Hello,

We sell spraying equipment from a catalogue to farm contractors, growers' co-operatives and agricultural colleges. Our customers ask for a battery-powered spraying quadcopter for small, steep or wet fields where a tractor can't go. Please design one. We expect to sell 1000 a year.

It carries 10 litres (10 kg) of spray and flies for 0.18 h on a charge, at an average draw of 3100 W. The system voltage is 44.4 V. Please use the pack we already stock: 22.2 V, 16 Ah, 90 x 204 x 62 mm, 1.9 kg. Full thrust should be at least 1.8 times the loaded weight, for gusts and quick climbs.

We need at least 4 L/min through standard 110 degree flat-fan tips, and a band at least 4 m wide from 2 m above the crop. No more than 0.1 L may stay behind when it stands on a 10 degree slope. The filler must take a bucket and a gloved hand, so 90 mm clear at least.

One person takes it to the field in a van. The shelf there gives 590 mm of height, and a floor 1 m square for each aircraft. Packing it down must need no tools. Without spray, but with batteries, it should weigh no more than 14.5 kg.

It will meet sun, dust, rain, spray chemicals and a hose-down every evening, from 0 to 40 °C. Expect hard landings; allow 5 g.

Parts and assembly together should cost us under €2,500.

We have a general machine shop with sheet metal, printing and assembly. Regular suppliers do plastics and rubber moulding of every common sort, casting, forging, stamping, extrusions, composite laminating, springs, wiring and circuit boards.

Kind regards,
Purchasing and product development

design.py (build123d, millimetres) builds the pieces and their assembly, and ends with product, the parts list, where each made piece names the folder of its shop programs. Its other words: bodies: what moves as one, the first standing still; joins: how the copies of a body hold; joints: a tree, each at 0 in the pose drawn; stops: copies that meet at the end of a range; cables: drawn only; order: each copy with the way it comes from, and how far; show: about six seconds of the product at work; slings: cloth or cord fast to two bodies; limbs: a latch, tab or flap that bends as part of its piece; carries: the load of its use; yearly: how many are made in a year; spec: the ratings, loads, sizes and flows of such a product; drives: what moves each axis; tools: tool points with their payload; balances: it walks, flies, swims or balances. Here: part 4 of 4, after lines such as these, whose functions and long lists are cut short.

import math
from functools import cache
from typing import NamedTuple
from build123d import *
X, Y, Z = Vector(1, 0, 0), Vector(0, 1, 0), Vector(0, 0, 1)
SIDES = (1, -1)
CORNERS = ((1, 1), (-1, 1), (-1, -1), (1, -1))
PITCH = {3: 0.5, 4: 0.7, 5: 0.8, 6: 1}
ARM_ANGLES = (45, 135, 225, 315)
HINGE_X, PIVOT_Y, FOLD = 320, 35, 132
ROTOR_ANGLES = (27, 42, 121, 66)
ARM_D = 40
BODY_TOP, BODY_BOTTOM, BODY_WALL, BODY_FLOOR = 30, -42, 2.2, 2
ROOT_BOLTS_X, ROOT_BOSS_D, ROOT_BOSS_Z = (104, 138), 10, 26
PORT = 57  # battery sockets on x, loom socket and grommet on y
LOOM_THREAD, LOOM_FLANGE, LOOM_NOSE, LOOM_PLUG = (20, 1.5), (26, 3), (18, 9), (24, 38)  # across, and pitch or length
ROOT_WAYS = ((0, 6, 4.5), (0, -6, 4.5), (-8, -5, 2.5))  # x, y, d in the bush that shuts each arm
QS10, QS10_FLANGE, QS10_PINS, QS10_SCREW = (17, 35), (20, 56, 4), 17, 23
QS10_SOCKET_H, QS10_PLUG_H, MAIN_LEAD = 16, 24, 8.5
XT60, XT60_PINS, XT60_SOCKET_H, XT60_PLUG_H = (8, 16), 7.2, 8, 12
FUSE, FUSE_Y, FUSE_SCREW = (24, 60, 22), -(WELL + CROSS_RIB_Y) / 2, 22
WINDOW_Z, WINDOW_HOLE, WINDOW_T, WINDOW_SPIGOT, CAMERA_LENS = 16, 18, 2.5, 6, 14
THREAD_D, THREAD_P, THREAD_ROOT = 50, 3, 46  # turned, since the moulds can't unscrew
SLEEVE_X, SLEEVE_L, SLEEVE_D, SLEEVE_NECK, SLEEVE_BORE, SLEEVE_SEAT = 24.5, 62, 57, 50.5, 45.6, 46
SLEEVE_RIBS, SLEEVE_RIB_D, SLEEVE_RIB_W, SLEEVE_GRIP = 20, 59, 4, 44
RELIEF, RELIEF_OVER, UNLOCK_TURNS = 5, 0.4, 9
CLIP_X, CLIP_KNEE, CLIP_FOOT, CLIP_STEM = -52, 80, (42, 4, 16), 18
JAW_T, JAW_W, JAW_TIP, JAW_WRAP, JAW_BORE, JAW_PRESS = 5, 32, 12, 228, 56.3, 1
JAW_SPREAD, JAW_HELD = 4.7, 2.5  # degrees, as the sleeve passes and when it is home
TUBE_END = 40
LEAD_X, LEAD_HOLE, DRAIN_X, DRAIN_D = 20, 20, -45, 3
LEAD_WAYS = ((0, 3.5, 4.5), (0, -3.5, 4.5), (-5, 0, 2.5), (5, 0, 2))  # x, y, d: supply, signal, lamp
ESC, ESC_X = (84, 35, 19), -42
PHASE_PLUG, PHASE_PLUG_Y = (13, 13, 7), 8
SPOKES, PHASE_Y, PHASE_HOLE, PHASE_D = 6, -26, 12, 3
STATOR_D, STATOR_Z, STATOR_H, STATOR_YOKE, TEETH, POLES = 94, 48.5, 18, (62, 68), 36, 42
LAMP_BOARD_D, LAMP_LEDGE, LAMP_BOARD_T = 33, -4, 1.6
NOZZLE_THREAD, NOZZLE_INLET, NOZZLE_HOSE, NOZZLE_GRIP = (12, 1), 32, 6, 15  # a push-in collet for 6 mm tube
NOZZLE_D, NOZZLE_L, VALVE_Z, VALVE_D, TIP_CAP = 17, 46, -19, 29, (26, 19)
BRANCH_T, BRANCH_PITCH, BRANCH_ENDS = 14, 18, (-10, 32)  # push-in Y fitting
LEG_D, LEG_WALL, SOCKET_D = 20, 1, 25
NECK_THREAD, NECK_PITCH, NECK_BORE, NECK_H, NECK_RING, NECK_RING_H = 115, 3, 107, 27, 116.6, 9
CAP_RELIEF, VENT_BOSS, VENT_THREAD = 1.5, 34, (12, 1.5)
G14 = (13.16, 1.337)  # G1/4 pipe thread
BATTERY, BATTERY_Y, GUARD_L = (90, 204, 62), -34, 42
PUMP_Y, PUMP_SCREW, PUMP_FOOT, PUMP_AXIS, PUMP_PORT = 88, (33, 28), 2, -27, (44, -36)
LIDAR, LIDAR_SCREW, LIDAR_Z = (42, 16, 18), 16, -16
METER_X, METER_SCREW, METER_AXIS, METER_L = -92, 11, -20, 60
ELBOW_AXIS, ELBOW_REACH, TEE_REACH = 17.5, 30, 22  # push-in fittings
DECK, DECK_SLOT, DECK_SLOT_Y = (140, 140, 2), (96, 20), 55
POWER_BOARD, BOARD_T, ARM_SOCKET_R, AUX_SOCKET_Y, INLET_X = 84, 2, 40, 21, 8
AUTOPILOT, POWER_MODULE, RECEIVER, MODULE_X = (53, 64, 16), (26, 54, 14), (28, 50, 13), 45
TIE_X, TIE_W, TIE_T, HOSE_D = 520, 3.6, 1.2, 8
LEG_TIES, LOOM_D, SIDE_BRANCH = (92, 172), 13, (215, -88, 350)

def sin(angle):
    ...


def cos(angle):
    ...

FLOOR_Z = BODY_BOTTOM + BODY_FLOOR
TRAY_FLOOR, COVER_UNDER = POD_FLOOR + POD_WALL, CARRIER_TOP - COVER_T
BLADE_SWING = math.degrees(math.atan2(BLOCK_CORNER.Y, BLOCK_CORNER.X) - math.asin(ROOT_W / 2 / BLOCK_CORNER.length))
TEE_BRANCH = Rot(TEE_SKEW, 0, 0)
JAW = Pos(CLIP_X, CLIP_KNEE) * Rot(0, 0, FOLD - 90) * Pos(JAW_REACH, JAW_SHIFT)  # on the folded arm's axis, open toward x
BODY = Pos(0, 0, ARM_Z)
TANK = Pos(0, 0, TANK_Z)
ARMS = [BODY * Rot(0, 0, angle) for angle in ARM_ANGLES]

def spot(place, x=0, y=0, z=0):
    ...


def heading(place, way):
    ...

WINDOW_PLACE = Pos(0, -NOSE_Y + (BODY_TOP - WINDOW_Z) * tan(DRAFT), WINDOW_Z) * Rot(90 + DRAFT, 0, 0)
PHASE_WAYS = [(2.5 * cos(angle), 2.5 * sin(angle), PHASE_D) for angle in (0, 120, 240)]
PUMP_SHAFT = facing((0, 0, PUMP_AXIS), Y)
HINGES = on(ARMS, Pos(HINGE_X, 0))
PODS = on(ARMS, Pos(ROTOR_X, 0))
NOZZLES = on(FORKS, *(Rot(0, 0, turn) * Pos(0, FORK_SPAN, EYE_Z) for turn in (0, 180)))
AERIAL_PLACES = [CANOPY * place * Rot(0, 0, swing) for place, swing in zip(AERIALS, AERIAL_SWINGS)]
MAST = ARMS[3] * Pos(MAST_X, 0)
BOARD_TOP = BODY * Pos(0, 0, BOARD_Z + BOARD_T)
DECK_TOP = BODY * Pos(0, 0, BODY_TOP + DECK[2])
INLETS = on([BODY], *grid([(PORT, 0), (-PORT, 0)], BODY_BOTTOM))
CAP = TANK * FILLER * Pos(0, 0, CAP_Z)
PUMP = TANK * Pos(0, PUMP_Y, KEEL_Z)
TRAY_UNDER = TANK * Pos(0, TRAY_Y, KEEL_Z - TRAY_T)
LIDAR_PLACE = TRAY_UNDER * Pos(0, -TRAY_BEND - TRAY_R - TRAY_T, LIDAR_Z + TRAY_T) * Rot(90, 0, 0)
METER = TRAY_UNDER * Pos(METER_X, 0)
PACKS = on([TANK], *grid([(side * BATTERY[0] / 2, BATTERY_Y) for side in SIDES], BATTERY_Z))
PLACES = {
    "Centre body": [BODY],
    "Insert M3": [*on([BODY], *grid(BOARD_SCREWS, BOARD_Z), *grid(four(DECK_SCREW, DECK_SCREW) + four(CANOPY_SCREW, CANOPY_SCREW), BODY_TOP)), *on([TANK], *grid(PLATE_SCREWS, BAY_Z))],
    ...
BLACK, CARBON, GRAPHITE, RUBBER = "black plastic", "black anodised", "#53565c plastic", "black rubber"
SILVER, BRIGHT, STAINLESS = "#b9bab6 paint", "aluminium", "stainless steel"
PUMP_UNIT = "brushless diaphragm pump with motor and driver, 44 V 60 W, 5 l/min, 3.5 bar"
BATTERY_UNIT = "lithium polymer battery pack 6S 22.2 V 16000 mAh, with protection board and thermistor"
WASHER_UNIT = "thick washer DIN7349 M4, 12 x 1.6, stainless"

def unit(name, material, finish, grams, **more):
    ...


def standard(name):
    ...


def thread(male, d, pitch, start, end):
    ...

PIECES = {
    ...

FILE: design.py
    "Leg tie": unit("cable tie 3.6 x 140, nylon, 180 N", "pa66", "light grey plastic", 0.7, flexible=True),
    "Cross bolt": standard("ISO4762 M3x30"),
    "Cross nut": standard("ISO10511 M3"),
    "Skid plug": unit("tube end plug or cap, plug for tube dia. 20 x 1, ribbed", "rubber", RUBBER, 2.5),
    "Insert M5": {"bought": "INSERT M5x8"},
    "Tank screw": standard("ISO4762 M5x12"),
    "Nose nut": unit("sealed blind rivet nut M4, closed end, FKM ring under the head, sheet 0.5-3, stainless", "stainless steel", STAINLESS, 1.5, threads=[thread(False, 4, PITCH[4], Z * -4, Z * -10)]),
    "Vent": unit("tank breather valve M12 x 1.5 with its sealing ring", "PP", "#303034 plastic", 3, threads=[thread(True, *VENT_THREAD, Z * 0, Z * -9)]),
    "Vent nut": unit("gland lock nut M12x1.5, hexagon 17, 5 thick, PP", "PP", BLACK, 0.7, threads=[thread(False, *VENT_THREAD, Z * 0, Z * 5)]),
    "Tether screw": standard("TAPPING 2.9x9.5"),
    "Suction strainer": unit("flanged suction strainer for a 24 mm bore, 50 mesh", "PP and stainless steel 316", BLACK, 4),
    "Outlet elbow": unit("push-in elbow G1/4, 12 mm tube, plastic, 10 bar", "acetal", BLACK, 16, threads=[thread(True, *G14, Z * 0, Z * -7)]),
    "Pump": unit(PUMP_UNIT, "PP and aluminium", BLACK, 300),
    "Pump rotor": unit(PUMP_UNIT, "steel", "steel", 90),
    "Pump washer": unit(WASHER_UNIT, "stainless steel", STAINLESS, 1.2),
    "Pump screw": standard("ISO4762 M4x10"),
    "Radar": unit("height radar 24 GHz, 5 V 1.5 W", "ABS", BLACK, 60),
    "Tray washer": unit(WASHER_UNIT, "stainless steel", STAINLESS, 1.2),
    "Tray screw": standard("ISO4762 M4x12"),
    "Lidar": unit("obstacle lidar 12 m, 5 V 0.6 W", "ABS", BLACK, 12, threads=[thread(False, 3, PITCH[3], (x, 0, 0), (x, 0, 7)) for x in (LIDAR_SCREW, -LIDAR_SCREW)]),
    "Flow meter": unit("turbine flow meter 0.3 to 6 l/min, 5 V", "acetal", "white plastic", 30, threads=[thread(False, 3, PITCH[3], (0, y, 0), (0, y, -7)) for y in (METER_SCREW, -METER_SCREW)]),
    "Sensor screw": standard("ISO7380 M3x6"),
    "Hose tee": unit("push-in reducing tee, 12 mm to two 10 mm tubes, 10 bar", "acetal", BLACK, 16),
    "Side branch": unit("push-in Y fitting, 10 mm tube to two 8 mm, 10 bar", "acetal", BLACK, 11),
    "Plate spacer": unit("spacer ring 3.2 x 12 x 2, nylon", "PA6", BLACK, 0.3),
    "Plate washer": unit("thick washer DIN7349 M3, 9 x 1, stainless", "stainless steel", STAINLESS, 0.4),
    "Plate screw": standard("ISO7380 M3x10"),
    "Battery pad": unit("self-adhesive non-slip silicone foam pad 180 x 25 x 2", "foam", RUBBER, 3),
    "Battery": unit(BATTERY_UNIT, "lithium pouch cells", "#6f9cc8 plastic", 1600),
    "Battery head": unit(BATTERY_UNIT, "lithium pouch cells", BLACK, 300),
    "Battery strap": unit("hook-and-loop strap 20 x 600", "fabric", "black fabric", 10),
    "Battery plug": unit("QS10 anti-spark plug, 180 A, 350 A peak", "PA66 and copper", BLACK, 26),
}


# ---------------------------------------------------------------- bodies, joins and joints

ARM_NUMBERS = (1, 2, 3, 4)
NOZZLE_PARTS = ("Nozzle body", "Nozzle strainer", "Nozzle seal", "Nozzle tip", "Nozzle cap")
ON_ARM = ("Outer hinge", "Outer tube", "Tube pin", "Sleeve stop", "Hose tie", "Pod base", "Pod clamp", "Clamp screw", "Lead bush", "Speed controller", "Phase plug", "Pod gasket", "Cover screw", "Stator carrier", "Phase grommet",
          "Motor washer", "Motor screw", "Stator core", "Stator winding", "Bearing outer ring", "Lamp lens", "Lamp board", "Drop mount", "Mount screw", "Drop rod", "Rod bolt", "Rod nut", "Fork", "Fork branch", "Fork bolt", "Fork nut", *NOZZLE_PARTS)
ON_ROTOR = ("Motor shaft", "Motor bell", "Magnet ring", "Bearing inner ring", "Shim", "Preload spring", "Circlip", "Hub yoke", "Hub plate", "Hub screw", "Blade screw", "Blade bush", "Blade washer", "Blade shim", "Disc spring")
LEG_NAMES = ("Leg A-1", "Leg B-1", "Leg A-2", "Leg B-2")
JAWS = ("upper jaw", "lower jaw")
BLADE_PARK = 88


def every(name, first=1, last=None):
    return [f"{name}-{n}" for n in range(first, (last or len(PLACES[name])) + 1)]


def of_arm(k, *names):
    """The copies of those pieces that belong to arm k."""
    return [copy for name in names for copy in every(name, (k - 1) * len(PLACES[name]) // 4 + 1, k * len(PLACES[name]) // 4)]


def blades_of(k):
    return every("Blade CCW" if k % 2 else "Blade CW", 1 if k < 3 else 3, 2 if k < 3 else 4)


def place_of(copy):
    name, _, number = copy.rpartition("-")
    return PLACES[name][int(number) - 1]


def joined(copies, hosts, how):
    """Shares the copies out evenly among their hosts."""
    return [[copy, hosts[n * len(hosts) // len(copies)], how] for n, copy in enumerate(copies)]


def crosswise(k):
    """The turn that sets rotor k square to its arm."""
    return (ARM_ANGLES[k - 1] - ROTOR_ANGLES[k - 1]) % 180 - 90


def parked(k):
    """Both blades of rotor k, laid back along the arm."""
    way = round(sin(ROTOR_ANGLES[k - 1] + crosswise(k) - ARM_ANGLES[k - 1]))
    return {f"blade {k}a": way * BLADE_PARK, f"blade {k}b": -way * BLADE_PARK}


BODIES = {"frame": ["Centre body-1"], "pump rotor": ["Pump rotor-1"], "cap": ["Filler cap-1", "Cap seal-1", "Vent-1", "Vent nut-1"]}
JOINTS, STOPS, DRIVES, LIMBS = [], [], [], []
for k, hinge, pod in zip(ARM_NUMBERS, HINGES, PODS):
    after = {f"lock {k}": 360 * UNLOCK_TURNS, f"rotor {k}": crosswise(k), f"rotor {k % 4 + 1}": crosswise(k % 4 + 1), **parked(k), **{f"{jaw} {k}": JAW_SPREAD for jaw in JAWS}}
    for jaw, side in zip(JAWS, SIDES):
        root = side * (CLIP_FOOT[2] / 2 + 1)
        low, high = sorted((root, side * SLEEVE_RIB_D))
        LIMBS.append({"name": f"{jaw} {k}", "of": f"Parking clip-{k}", "box": [[-100, 0, low], [100, 200, high]], "at": spot(hinge * JAW, -SLEEVE_RIB_D / 2 - 0.7 * JAW_T, 0, root),
                      "axis": heading(hinge * JAW, Y * -side), "range": [0, JAW_SPREAD]})
    BODIES |= {f"arm {k}": of_arm(k, *ON_ARM), f"sleeve {k}": [f"Lock sleeve-{k}"], f"hub {k}": of_arm(k, *ON_ROTOR)}
    JOINTS += [
        {"name": f"fold {k}", "type": "hinge", "on": "frame", "moves": f"arm {k}", "at": spot(hinge, 0, PIVOT_Y), "axis": Z, "range": [0, FOLD], "after": after, "holds_by": [f"Lock sleeve-{k}", f"Inner hinge-{k}"]},
        # The sleeve leaves its thread after four turns, and slides the rest of the way to its stop
        {"name": f"lock {k}", "type": "screw", "on": f"arm {k}", "moves": f"sleeve {k}", "at": spot(hinge, SLEEVE_X), "axis": heading(hinge, X), "pitch": THREAD_P, "range": [0, 360 * UNLOCK_TURNS], "comes_out": True},
        {"name": f"rotor {k}", "type": "hinge", "on": f"arm {k}", "moves": f"hub {k}", "at": spot(pod, z=STATOR_Z), "axis": Z},
    ]
    STOPS += [
        {"joint": f"fold {k}", "at": 0, "between": [f"Outer hinge-{k}", f"Inner hinge-{k}"]},
        {"joint": f"fold {k}", "at": FOLD, "between": [f"Lock sleeve-{k}", f"Parking clip-{k}"]},
        {"joint": f"lock {k}", "at": 0, "between": [f"Lock sleeve-{k}", f"Outer hinge-{k}"]},
        {"joint": f"lock {k}", "at": 360 * UNLOCK_TURNS, "between": [f"Lock sleeve-{k}", f"Sleeve stop-{k}"]},
    ]
    # Hovering full, 26 kg, takes 2.2 N m at 2850 rpm, and 1.4 empty; 5 N m gives 4200 rpm and 140 N, 2.2 times a rotor's share of the weight.
    # Cooled by its fan, the 94 x 18 stator bears 11 kPa in its air gap for good, which is 2.8 N m: hovering full takes 80% of it.
    DRIVES.append({"joint": f"rotor {k}", "by": [f"Stator core-{k}", f"Magnet ring-{k}"], "rated": 2.8, "peak": 5, "speed": 4400 * 6})
    for letter, blade, shim in zip("ab", blades_of(k), of_arm(k, "Blade shim")):
        BODIES[f"blade {k}{letter}"] = [blade]
        JOINTS.append({"name": f"blade {k}{letter}", "type": "hinge", "on": f"hub {k}", "moves": f"blade {k}{letter}", "at": place_of(blade).position, "axis": Z, "range": [-BLADE_SWING, BLADE_SWING], "holds_by": [shim, blade]})
        STOPS += [{"joint": f"blade {k}{letter}", "at": side * BLADE_SWING, "between": [blade, f"Hub yoke-{k}"]} for side in SIDES]
JOINTS += [
    {"name": "pump", "type": "hinge", "on": "frame", "moves": "pump rotor", "at": spot(PUMP * PUMP_SHAFT), "axis": Y},
    {"name": "cap", "type": "screw", "on": "frame", "moves": "cap", "at": CAP.position, "axis": heading(CAP, Z), "pitch": NECK_PITCH, "range": [0, 360 * 6], "comes_out": True},
]
DRIVES.append({"joint": "pump", "by": ["Pump-1", "Pump rotor-1"], "rated": 0.15, "peak": 0.3, "speed": 3000 * 6})

# Screws without a lock nut or lock washer are set with medium threadlocker. Bolts across tubes are drawn snug only, and work as pins.
JOINS = [
    # Inserts are knurled and melted in
    *joined(every("Insert M3", 1, 12) + every("Insert M4", 1, 12), ["Centre body-1"], "press"),
    *joined(every("Insert M3", 13) + every("Insert M4", 13) + every("Insert M5"), ["Tank-1"], "press"),
    *joined(every("Hinge insert"), every("Inner hinge"), "press"),
    *joined(every("Clip insert"), every("Inner hinge"), "press"),
    *joined(every("Nose nut"), ["Tank-1"], "crimp"),  # upset behind the wall
    *joined(["Filler neck-1", "Sump neck-1"], ["Tank-1"], "weld"),  # spin welds
    # Adhesive tape
    ["Rim seal-1", "Centre body-1", "glue"],
    *joined(["Autopilot-1", "Power module-1", "Receiver-1"], ["Deck-1"], "glue"),
    *joined(every("Battery pad"), ["Battery plate-1"], "glue"),
    # Silicone, which seals and is cut free to change the part
    ["Camera window-1", "Centre body-1", "glue"],
    ["Camera-1", "Camera window-1", "glue"],
    *joined(every("Speed controller"), every("Pod base"), "glue"),
    *joined(every("Lamp lens"), every("Outer tube"), "glue"),
    *joined(every("Lamp board"), every("Lamp lens"), "glue"),
    # Epoxy
    *joined(["Mast foot-1", "Satellite antenna-1"], ["Mast-1"], "glue"),
    *joined(every("Inner tube"), ["Centre body-1"], "glue"),
    *joined(every("Inner tube"), every("Inner hinge"), "glue"),
    *joined(every("Outer tube"), every("Outer hinge"), "glue"),
    *joined(every("Sleeve stop"), every("Outer tube"), "glue"),
    *joined(every("Tube pin"), every("Outer hinge"), "glue"),
    *joined(every("Stator core"), every("Stator carrier"), "glue"),
    # Plugs hold by their sprung pins, and the tee by its toothed collet
    *joined(every("Board plug"), every("Board socket"), "press"),
    *joined(every("Phase plug"), every("Speed controller"), "press"),
    *joined(every("Battery plug"), every("Battery socket"), "press"),
    ["Hose tee-1", "Flow meter-1", "press"],
    # The inner rings slide on the shaft until the spring has taken up all play; retaining compound then keeps them from creeping.
    *joined(every("Bearing inner ring"), every("Motor shaft"), "glue"),
    # Pressed, with retaining compound
    *joined(every("Magnet ring"), every("Motor bell"), "press"),
    *joined(every("Bearing outer ring"), every("Stator carrier"), "press"),
    *joined(every("Motor shaft"), every("Motor bell"), "press"),
    *joined(every("Circlip"), every("Motor shaft"), "snap"),
    *joined(every("Board socket"), ["Power board-1"], "solder"),
    *joined(every("Grommet"), ["Centre body-1"], "snap"),
    *joined(every("Phase grommet"), every("Stator carrier"), "snap"),
    *joined(every("Lead bush"), every("Pod base"), "press"),
    *joined(every("Root bush"), ["Centre body-1"], "press"),
    ["Mast foot-1", "Inner tube-4", "clamp"],
    *joined(every("Pod clamp"), every("Outer tube"), "clamp"),
    *joined(every("Root collar"), every("Inner tube"), "press"),
    *joined(every("Hose tie"), every("Outer tube"), "tie"),
    *joined(every("Leg tie"), LEG_NAMES[2:], "tie"),
    *joined(every("Cushion"), ["Skid-1", "Skid-2", "Skid-2", "Skid-1"], "press"),
    *joined(every("Skid plug"), ["Skid-1", "Skid-2", "Skid-2", "Skid-1"], "press"),
    ["Cap seal-1", "Filler cap-1", "press"],  # sprung into the groove behind the thread
    *joined(every("Battery head"), every("Battery"), "glue"),  # one shrink-wrapped pack
    *([strap, held, "tie"] for strap in every("Battery strap") for held in (*every("Battery"), "Battery plate-1")),
]


# ---------------------------------------------------------------- cables and hoses
# Rail 44.4 V: two 6S packs in series, 70 A hovering full, 220 A for seconds. 6 AWG leads, QS10 plugs and inlets (180 A, 350 peak), power board for 225 A.
#   The slow 150 A fuse is the weakest link, and bears 220 A for about a minute.
#   Pulling either battery plug cuts every drive; in flight the radio disarms them. There are no brakes, encoders or electric fans.
#   Rotor motors, 4 x 55 A peak: XT60 on the board, 12 AWG pair in the arm, 80 A controller in the pod, MT60 plug, three phase leads whose loop lets the motor lift off.
#   Pump, 1.4 A: fused XT60 on the board, the loom's plug under the body, one cable to the pump's own driver.
#   Power module, 0.3 A: fused XT60 on the board, a pair of leads.
# Rail 5 V, 5 A: power module to autopilot, and from there by three leads to the receiver and one several-core cable each to satellite
#   antenna, radar, lidar, flow meter, and the pulse inputs of the pump and the four controllers. The camera hangs on the receiver.
# Lamps, 5 V 60 mA: from each controller, one two-core cable.
# Spray: the eight tips pass 2.7 l/min at 1 bar and 5 at 3.4; lower rates take smaller tips. The side branches hang on their three hoses.
# Signal plugs, the fittings' collets and the pump's union nuts are left out

RED_LEAD, BLACK_LEAD, GREY_LEAD, PALE_HOSE, BLUE_HOSE = "#d9482b rubber", RUBBER, "grey rubber", "#d8d2b4 plastic", "#1f6fd0 plastic"
POLES_OF = tuple(zip(SIDES, (RED_LEAD, BLACK_LEAD)))


def via(place, *points, body="frame"):
    """Points of a cable in that frame: (x, y, z), or (x, y, z, direction)."""
    return [[body, spot(place, *point[:3]), *(heading(place, way.normalized()) for way in point[3:])] for point in points]


def cable(d, finish, *runs):
    return {"d": d, "finish": finish, "through": [point for run in runs for point in run]}


def slack(start):
    """Two loose turns in the inner tube, which pay out the 55 mm that folding takes."""
    return [(ROOT_BOLTS_X[-1] + 19 * n, 13 * cos(start + 90 * n), 13 * sin(start + 90 * n)) for n in range(9)]


def arm_cables(k):
    arm, pod, (i, j), outer = ARMS[k - 1], PODS[k - 1], CORNERS[k - 1], f"arm {k}"
    plug, branch, riser = PLACES["Board plug"][k - 1], PLACES["Fork branch"][k - 1], PLACES["Side branch"][i < 0]
    root, bush, phases = (PLACES[name][k - 1] for name in ("Root bush", "Lead bush", "Phase plug"))
    esc_end = ESC_X + ESC[0] / 2

    def sealed(place, way, length, outward, body="frame"):
        points = [(*way[:2], z, Z * -outward) for z in (2, -length)]
        return via(place, *points[::outward], body=body)

    for (s, colour), inner_way, way in zip(POLES_OF, ROOT_WAYS[1::-1], LEAD_WAYS):
        yield cable(way[2], colour, via(plug, (0, s * XT60_PINS / 2, XT60_PLUG_H, Z)), via(arm, (56, s * 5, 4, X)), sealed(root, inner_way, 5, 1), via(arm, (104, s * 7, 0, X), *slack(90 - s * 90), (310, s * 4, 0, X)),
                    via(arm, (365, s * 6, 0, X), (400, s * 6, 0, X), body=outer), via(pod, (LEAD_X - 18, way[1], -4, X), body=outer), sealed(bush, way, 8, -1, outer),
                    via(pod, (esc_end, 3 * s - 8, TRAY_FLOOR + 14, -X), body=outer))
    yield cable(LEAD_WAYS[2][2], GREY_LEAD, via(DECK_TOP, (i * 22, j * AUTOPILOT[1] / 2, 10, Y * j), (i * 30, j * 49, -2, Vector(i * 0.7, 0, -1))),
                sealed(root, ROOT_WAYS[2], 5, 1), via(arm, (104, 7, 8, X), *slack(55), (310, 0, 6, X)), via(arm, (365, 5, 7, X), (400, 5, 7, X), body=outer),
                via(pod, (LEAD_X - 18, 0, 2, X), body=outer), sealed(bush, LEAD_WAYS[2], 8, -1, outer), via(pod, (esc_end, -5, TRAY_FLOOR + 8, -X), body=outer))
    for n, (x, y, d) in enumerate(PHASE_WAYS):
        z = TRAY_FLOOR + 6 + 3.5 * n
        yield cable(d, BLACK_LEAD, via(phases, (0, 3.5 * (n - 1), PHASE_PLUG[2], Z), body=outer),
                    via(pod, (24, 20, z, X), (38, 0, z, -Y), (24, PHASE_Y + y, z - 2, -X), (x, PHASE_Y + y, COVER_UNDER - 2, Z), (x, PHASE_Y + y, STATOR_Z + STATOR_H + 0.5, Z), body=outer))
    yield cable(LEAD_WAYS[3][2], GREY_LEAD, via(pod, (esc_end, -13, TRAY_FLOOR + 8, X), (LEAD_X + 3, -9, TRAY_FLOOR + 10), body=outer), sealed(bush, LEAD_WAYS[3], 8, 1, outer),
                via(pod, (TUBE_END + LAMP_LEDGE - LAMP_BOARD_T, 0, 0, X), body=outer))
    start = via(riser, (0, -j * BRANCH_PITCH / 2, BRANCH_ENDS[0], -Z))
    rise = via(Pos(), (i * 175, -40, 408), (i * 150, 40, 424), (i * 158, 130, 426)) if j > 0 else via(Pos(), (i * 200, -140, 402))
    yield cable(HOSE_D, PALE_HOSE, start, rise, via(arm, (310, 0, -38, X)), via(arm, (430, 0, -37), (TIE_X, 0, -(ARM_D + HOSE_D + 1) / 2, X), body=outer),
                via(pod, (-90, 0, -32, X - Z / 4), body=outer), via(branch, (0, 0, BRANCH_ENDS[1] + 25, -Z), (0, 0, BRANCH_ENDS[1], -Z), body=outer))
    for s, nozzle in zip(SIDES, NOZZLES[2 * k - 2:2 * k]):
        yield cable(NOZZLE_HOSE, PALE_HOSE, via(branch, (0, s * BRANCH_PITCH / 2, BRANCH_ENDS[0], -Z), (4, s * 31, -26, Y * s), (17, s * 76, -22, Y * s), body=outer), via(nozzle, (0, 0, NOZZLE_INLET, -Z), (0, 0, NOZZLE_INLET - NOZZLE_GRIP, -Z), body=outer))


def supply_cables():
    pin = QS10_PINS / 2
    for i, pack, plug in zip(SIDES, PACKS, PLACES["Battery plug"]):
        for s, colour in POLES_OF:
            yield cable(MAIN_LEAD, colour, via(pack, (i * BATTERY[0] / 2, -88, 24 + 5 * s, X * i + Y * 0.6), (i * 74, -44, 54 + 5 * s), (i * (76 + 5 * s), 10, 76)),
                        via(plug, (i * 28, i * s * pin, -54), (0, i * s * pin, -QS10_PLUG_H, Z)))
        # The inlets' rear pins feed the board, and the main fuse links their front pins in series.
        yield cable(MAIN_LEAD, POLES_OF[i < 0][1], via(INLETS[i < 0], (0, pin, QS10_SOCKET_H, Z)), via(BODY, (i * (PORT + INLET_X) / 2, 4, 4, X * -i)), via(BOARD_TOP, (i * INLET_X, 0, 10, -Z), (i * INLET_X, 0, 0, -Z)))
        yield cable(MAIN_LEAD, RED_LEAD, via(INLETS[i < 0], (0, -pin, QS10_SOCKET_H, Z)), via(BODY, (i * 42, -20, 18), (i * 20, -58, 20), (i * 9, FUSE_Y + 18 + i * 14, 15)),
                    via(PLACES["Main fuse"][0], (0, i * 14, FUSE[2], -Z)))
    for s, colour in POLES_OF:
        yield cable(2, colour, via(PLACES["Board plug"][4], (0, s * XT60_PINS / 2, XT60_PLUG_H, Z)), via(DECK_TOP, (39 + 1.5 * s, 56, -4, Z), (MODULE_X + 3 * s, POWER_MODULE[1] / 2, 8, -Y)))


def avionics_cables():
    front, rear = -AUTOPILOT[1] / 2, AUTOPILOT[1] / 2
    for side, size in ((1, POWER_MODULE), (-1, RECEIVER)):
        for y, colour in ((10, RED_LEAD), (4, BLACK_LEAD), (-8, GREY_LEAD)):
            yield cable(2, colour, via(DECK_TOP, (side * MODULE_X, y, size[2], Z), (side * 33, y, 27, X * -side), (side * 21, y, AUTOPILOT[2], -Z)))
    yield cable(2.5, BLACK_LEAD, via(BODY * WINDOW_PLACE, (0, 5, -WINDOW_SPIGOT - 16, -Z)), via(DECK_TOP, (-8, -120, -2), (-MODULE_X, -RECEIVER[1] / 2, 6, Y)))
    for side, aerial in zip(SIDES, AERIAL_PLACES):
        yield cable(1.5, GREY_LEAD, via(aerial, (0, 0, -9, -Z)), via(DECK_TOP, (side * 25 - 20, -100, 10), (side * 8 - MODULE_X, -RECEIVER[1] / 2, 10, Y)))
    yield cable(3, BLACK_LEAD, via(PLACES["Satellite antenna"][0], (0, 14, -3, -Z)), via(MAST, (-2, 16, 40), (-6, 30, 0), (-14, 24, -44)),
                via(BODY, (85, -75, -62), (0, -PORT, BODY_BOTTOM - 3, Z), (0, -PORT, FLOOR_Z + 3, Z)), via(DECK_TOP, (12, -DECK_SLOT_Y, -4, Z), (12, front, 10, Y)))
    # One sleeved loom takes the cables of pump and sensors up the near left leg, to the plug at which the tank comes off.
    split_at, ties = (-92, -134, 124), PLACES["Leg tie"][1::-1]
    yield cable(LOOM_D - 1, BLACK_LEAD, via(Pos(), (*split_at, -X), (-140, -130, 138), (-180, -116, 164), (-199, -100, 200)), via(ties[0], (29, 0, -34)), *(via(tie, ((LEG_D + LOOM_D) / 2, 0, 0, Z)) for tie in ties),
                via(BODY, (-108, -76, -68), (-48, -42, -106), (-20, PORT - 32, -120)), via(PLACES["Loom plug"][0], (0, 0, LOOM_PLUG[1], -Z)))
    ends = ((5, via(PUMP, (-24, 40, PUMP_AXIS, -X), (-52, 0, -42), (-52, -110, -46), (-56, -195, -26))), (3, via(TRAY_UNDER, (-26, -10, -9, -X), (-52, -34, -12))),
            (3, via(LIDAR_PLACE, (-LIDAR[0] / 2, 2, 12, -X))), (3, via(METER, (12, -12, -10, X - Y), (22, -34, -10))))
    for (d, run), (y, z) in zip(ends, ((0, -2.5), (0, 3), (-3, 1), (3, 1))):
        yield cable(d, BLACK_LEAD, run, via(Pos(*split_at), (0, y, z, -X)))
    for x in (-3, -1, 1, 3):
        yield cable(2, GREY_LEAD, via(BODY, (x, PORT + 2, FLOOR_Z + 8, Z)), via(DECK_TOP, (3 * x, DECK_SLOT_Y, -4, Z), (4 * x, rear, 10, -Y)))
    for s, colour in POLES_OF:
        yield cable(2, colour, via(BODY, (2 * s, PORT - 2, FLOOR_Z + 8, Z), (3 * s - 10, 15, 25, -Y)), via(PLACES["Board plug"][5], (0, s * XT60_PINS / 2, XT60_PLUG_H, -Z)))


def pump_hoses():
    reach, port_y = PUMP_PORT
    yield cable(12, BLACK_LEAD, via(PLACES["Outlet elbow"][0], (ELBOW_REACH, 0, ELBOW_AXIS, X)), via(PUMP, (92, -66, -52, Y + Z * 0.6), (reach, port_y, PUMP_AXIS, -X)))
    yield cable(12, BLACK_LEAD, via(PUMP, (-reach, port_y, PUMP_AXIS, -X)), via(METER, (-70, 70, 10), (-76, -16, 16, -Y), (-38, -60, 4, X - Z / 2), (0, -METER_L / 2, METER_AXIS, Y)))
    for side, riser in zip(SIDES, PLACES["Side branch"]):
        under = via(Pos(), (0, -62, 102), (100, -66, 112)) if side > 0 else []
        yield cable(10, BLUE_HOSE, via(PLACES["Hose tee"][0], (side * TEE_REACH, 0, 0, X * side)), under, via(Pos(), (side * 180, -70, 135), (side * 214, -92, 190), (side * 232, -90, 255)),
                    via(riser, (0, 0, BRANCH_ENDS[1], -Z)))


# ---------------------------------------------------------------- order of assembly


def put(copies, way=Z, travel=30):
    """Steps that bring each copy in from that side of its own frame; copies that come the same way share a step."""
    steps = {}
    for copy in copies:
        steps.setdefault(tuple(round(v, 6) + 0 for v in heading(place_of(copy), way)), []).append(copy)
    return [{"put": names, "from": side, "travel": travel} for side, names in steps.items()]


def group(name, first, steps, way=Z, travel=60):
    """Builds a group aside on its first copy, and brings it in."""
    return [{"group": name, "steps": [{"put": [first]}, *steps]}, {"put": [f"@{name}"], "from": heading(place_of(first), way), "travel": travel}]


def arm_order(k):
    def its(*names):
        return of_arm(k, *names)

    lower, upper = zip(its("Bearing outer ring"), its("Bearing inner ring"))
    rotor = group(f"rotor {k}", f"Motor bell-{k}", [*put(its("Motor shaft"), Z, 60), *put(its("Magnet ring"), -Z)])
    motor = group(f"motor {k}", f"Stator carrier-{k}", [*put(its("Phase grommet"), -Z), *put(lower, -Z), *put(upper), *put(its("Stator core", "Stator winding"), Z, 40), *put(its("Preload spring")), *rotor, *put(its("Shim"), -Z), *put(its("Circlip"), -Z)])
    drop = [*put(its("Drop rod"), -Z, 50), *put(its("Rod bolt"), Z, 40), *put(its("Rod nut")), *put(its("Fork"), -Z, 50), *put(its("Fork branch"), -X), *put(its("Fork bolt"), Z, 50), *put(its("Fork nut")),
            *put(its(*NOZZLE_PARTS)[::2], -Z, 40), *put(its(*NOZZLE_PARTS)[1::2], -Z, 40)]
    return [
        *group(f"outer arm {k}", f"Outer hinge-{k}", [*put(its("Outer tube"), Z, 80), *put(its("Tube pin"), Z, 50)], X),
        *put(its("Pivot bush"), Z, 50), *put(its("Pivot washer")), *put(its("Pivot bolt"), Z, 70), *put(its("Pivot nut")), *put(its("Lock sleeve"), Z, 420), *put(its("Sleeve stop"), Z, 330),
        *group(f"pod {k}", f"Pod base-{k}", [*put(its("Lead bush", "Speed controller")), *put(its("Pod gasket")), *put(its("Phase plug"), Z, 12), *motor, *put(its("Cover screw")),
                                             *put(its("Motor washer")), *put(its("Motor screw"), Z, 50)]),
        *put(its("Pod clamp"), -Z), *put(its("Clamp screw")),
        *group(f"lamp {k}", f"Lamp lens-{k}", put(its("Lamp board"), -Z)),
        *group(f"drop {k}", f"Drop mount-{k}", drop, -Z), *put(its("Mount screw")),
    ]


def propeller_order(k):
    stack = [of_arm(k, "Blade bush"), of_arm(k, "Blade washer"), blades_of(k), *(of_arm(k, name) for name in ("Blade shim", "Disc spring", "Hub plate", "Blade screw"))]
    steps = [step for layer in stack for step in put(layer)]
    return [*group(f"propeller {k}", f"Hub yoke-{k}", steps), *put(of_arm(k, "Hub screw"))]


TANK_ORDER = [
    *put(every("Insert M3", 13) + every("Insert M4", 13) + every("Insert M5") + every("Nose nut")), *put(["Filler neck-1", "Sump neck-1"]), *put(["Suction strainer-1"], Z, 60),
    *group("outlet", "Outlet cap-1", [*put(["Outlet seal-1"], -Z), *put(["Outlet elbow-1"])]),
    *put(["Pump-1", "Pump rotor-1"], -Z), *put(every("Pump washer"), Z, 12), *put(every("Pump screw"), Z, 12),
    *group("sensors", "Sensor tray-1", [*put(["Lidar-1"]), *put(["Flow meter-1"], -Z), *put(every("Sensor screw")), *put(["Hose tee-1"], Y)], -Z),
    *put(["Radar-1"], -Z), *put(every("Tray washer")), *put(every("Tray screw")),
    *put(every("Plate spacer")), *put(["Battery plate-1"]), *put(every("Plate washer")), *put(every("Plate screw")), *put(every("Battery pad")),
    *group("cap", "Filler cap-1", [*put(["Cap seal-1"], -Z), *put(["Tether-1"]), *put(["Vent-1"]), *put(["Vent nut-1"])]), *put(["Tether screw-1"]),
]
ORDER = [
    {"put": ["Centre body-1"]},
    *put(every("Insert M3", 1, 12) + every("Insert M4", 1, 12)), *put(every("Grommet"), -Z, 25), *put(["Loom socket-1"]), *put(["Loom nut-1"], Z, 80), *put(every("Battery socket"), -Z), *put(every("Inlet screw"), Z, 80),
    *put(["Main fuse-1"], Z, 80), *put(every("Fuse screw")), *put(["Camera window-1"]), {"put": ["Camera-1"], "path": [heading(WINDOW_PLACE, -Z) * 10, Z * 40]},
    *group("power board", "Power board-1", put(every("Board socket")), Z, 80), *put(every("Board screw"), Z, 80),
    *put(every("Inner tube"), Z, 90), *put(every("Root bolt"), Z, 70), *put(every("Root nut")), *put(every("Root collar"), Z, 170),
    *put(["Mast foot-1"], X, 150), *put(["Mast bolt-1"]), *put(["Mast nut-1"]),
    *(step for k in ARM_NUMBERS for step in group(f"inner hinge {k}", f"Inner hinge-{k}", put(of_arm(k, "Hinge insert", "Clip insert")), X, 90)),
    *put(every("Hinge screw")), *put(every("Parking clip"), Y), *put(every("Clip screw"), Z, 15),
    *put(every("Leg socket"), -Z), *put(every("Socket screw")), *put(LEG_NAMES, -Z, 50), *put(every("Cross bolt", 1, 4), Z, 40), *put(every("Cross nut", 1, 4), Z, 15),
    *group("tank", "Tank-1", TANK_ORDER, -Z, 300),
    *put(every("Tank hanger"), -Z, 240), *put(every("Cross bolt", 5, 8), Z, 40), *put(every("Cross nut", 5, 8), Z, 15), *put(every("Tank screw")),
    *put(every("Skid tee"), heading(TEE_BRANCH, -Z), 50), *put(every("Skid"), -Z, 400), *put(every("Cross bolt", 9), Z, 40), *put(every("Cross nut", 9), Z, 15),
    *put(every("Cushion"), Z, 180), *put(every("Skid plug")),
    *(step for k in ARM_NUMBERS for step in arm_order(k)),
    *put(every("Side branch"), Y), {"put": every("Hose tie") + every("Leg tie"), "in_place": "tied"},
    *({"put": [bush], "path": [heading(place_of(bush), Z) * 8, Z * 70]} for bush in every("Root bush")), *put(["Loom plug-1"]),
    *put(every("Board plug"), Z, 70), *put(["Deck-1"]), *put(every("Deck screw")), *put(["Autopilot-1", "Power module-1", "Receiver-1"]), *put(["Rim seal-1"]),
    *group("canopy", "Canopy-1", [*put(["Aerial socket-1", "Aerial-1"]), *put(["Aerial socket-2", "Aerial-2"]), *put(every("Aerial nut"), Z, 12)], Z, 130), *put(every("Canopy screw")),
    *put(["Mast-1"]), *put(["Satellite antenna-1"]),
    *(step for k in ARM_NUMBERS for step in propeller_order(k)),
    *put(["Battery-1", "Battery head-1"], Y, 340), *put(["Battery-2", "Battery head-2"], Y, 340), {"put": every("Battery strap"), "in_place": "threaded"}, *put(every("Battery plug"), -Z),
]


# ---------------------------------------------------------------- product


def spin(turns, square=False):
    """Diagonal rotors turn the same way."""
    return {f"rotor {k}": (360 * turns if k % 2 else -360 * turns) + square * crosswise(k) for k in ARM_NUMBERS}


def all_arms(joint, value):
    return {f"{joint} {k}": value for k in ARM_NUMBERS}


def all_jaws(angle):
    """The sleeve itself springs the jaws apart as it passes"""
    return {f"{jaw} {k}": angle for jaw in JAWS for k in ARM_NUMBERS}


ALL_PARKED = {name: angle for k in ARM_NUMBERS for name, angle in parked(k).items()}

product = {
    "name": "Ten-litre crop-spraying quadcopter",
    "yearly": 1000,
    "pieces": PIECES,
    "bodies": BODIES,
    "joins": JOINS,
    "joints": JOINTS,
    "stops": STOPS,
    "drives": DRIVES,
    "limbs": LIMBS,
    "slings": [["Tether-1", "frame", "cap"]],
    "cables": [*(run for k in ARM_NUMBERS for run in arm_cables(k)), *supply_cables(), *avionics_cables(), *pump_hoses()],
    "order": ORDER,
    "tools": [{"on": "Tank-1", "at": TANK.position, "payload_kg": 10}],
    "carries": [{"on": ["Tank-1"], "newtons": 100}],
    "balances": True,
    "show": [
        {"light": True, "seconds": 0.3},
        {"move": {**spin(4), "pump": 1440}, "seconds": 2.5, "steady": True},
        {"move": spin(4, True), "seconds": 0.4},
        {"move": {**ALL_PARKED, **all_arms("lock", 360 * UNLOCK_TURNS)}, "seconds": 0.9},
        {"move": all_jaws(JAW_SPREAD), "seconds": 0.1},
        {"move": all_arms("fold", FOLD), "seconds": 1.2},
        {"move": all_jaws(JAW_HELD), "seconds": 0.1},
        {"move": all_jaws(JAW_SPREAD), "seconds": 0.1},
        {"move": all_arms("fold", 0), "seconds": 1},
        {"move": {**dict.fromkeys(ALL_PARKED, 0), **all_arms("lock", 0), **all_jaws(0)}, "seconds": 0.8},
    ],
    "spec": {
        "grams": 14500, "size": [None, None, 590], "volts": 44.4, "watts": 3100, "run_hours": 0.18,
        "loads": [{"on": "Hub yoke-1", "newtons": 150, "way": Z}],  # full thrust, the same on every arm
        "flows": [{"of": "water", "bar": 0, "in": TANK.position, "out": spot(PLACES["Outlet elbow"][0], ELBOW_REACH - 2, 0, ELBOW_AXIS), "bore": 8},
                  {"of": "water", "bar": 3.5, "in": spot(NOZZLES[0], z=NOZZLE_INLET - 2), "out": spot(NOZZLES[0], z=-NOZZLE_L - 10), "bore": 3}],
    },
}
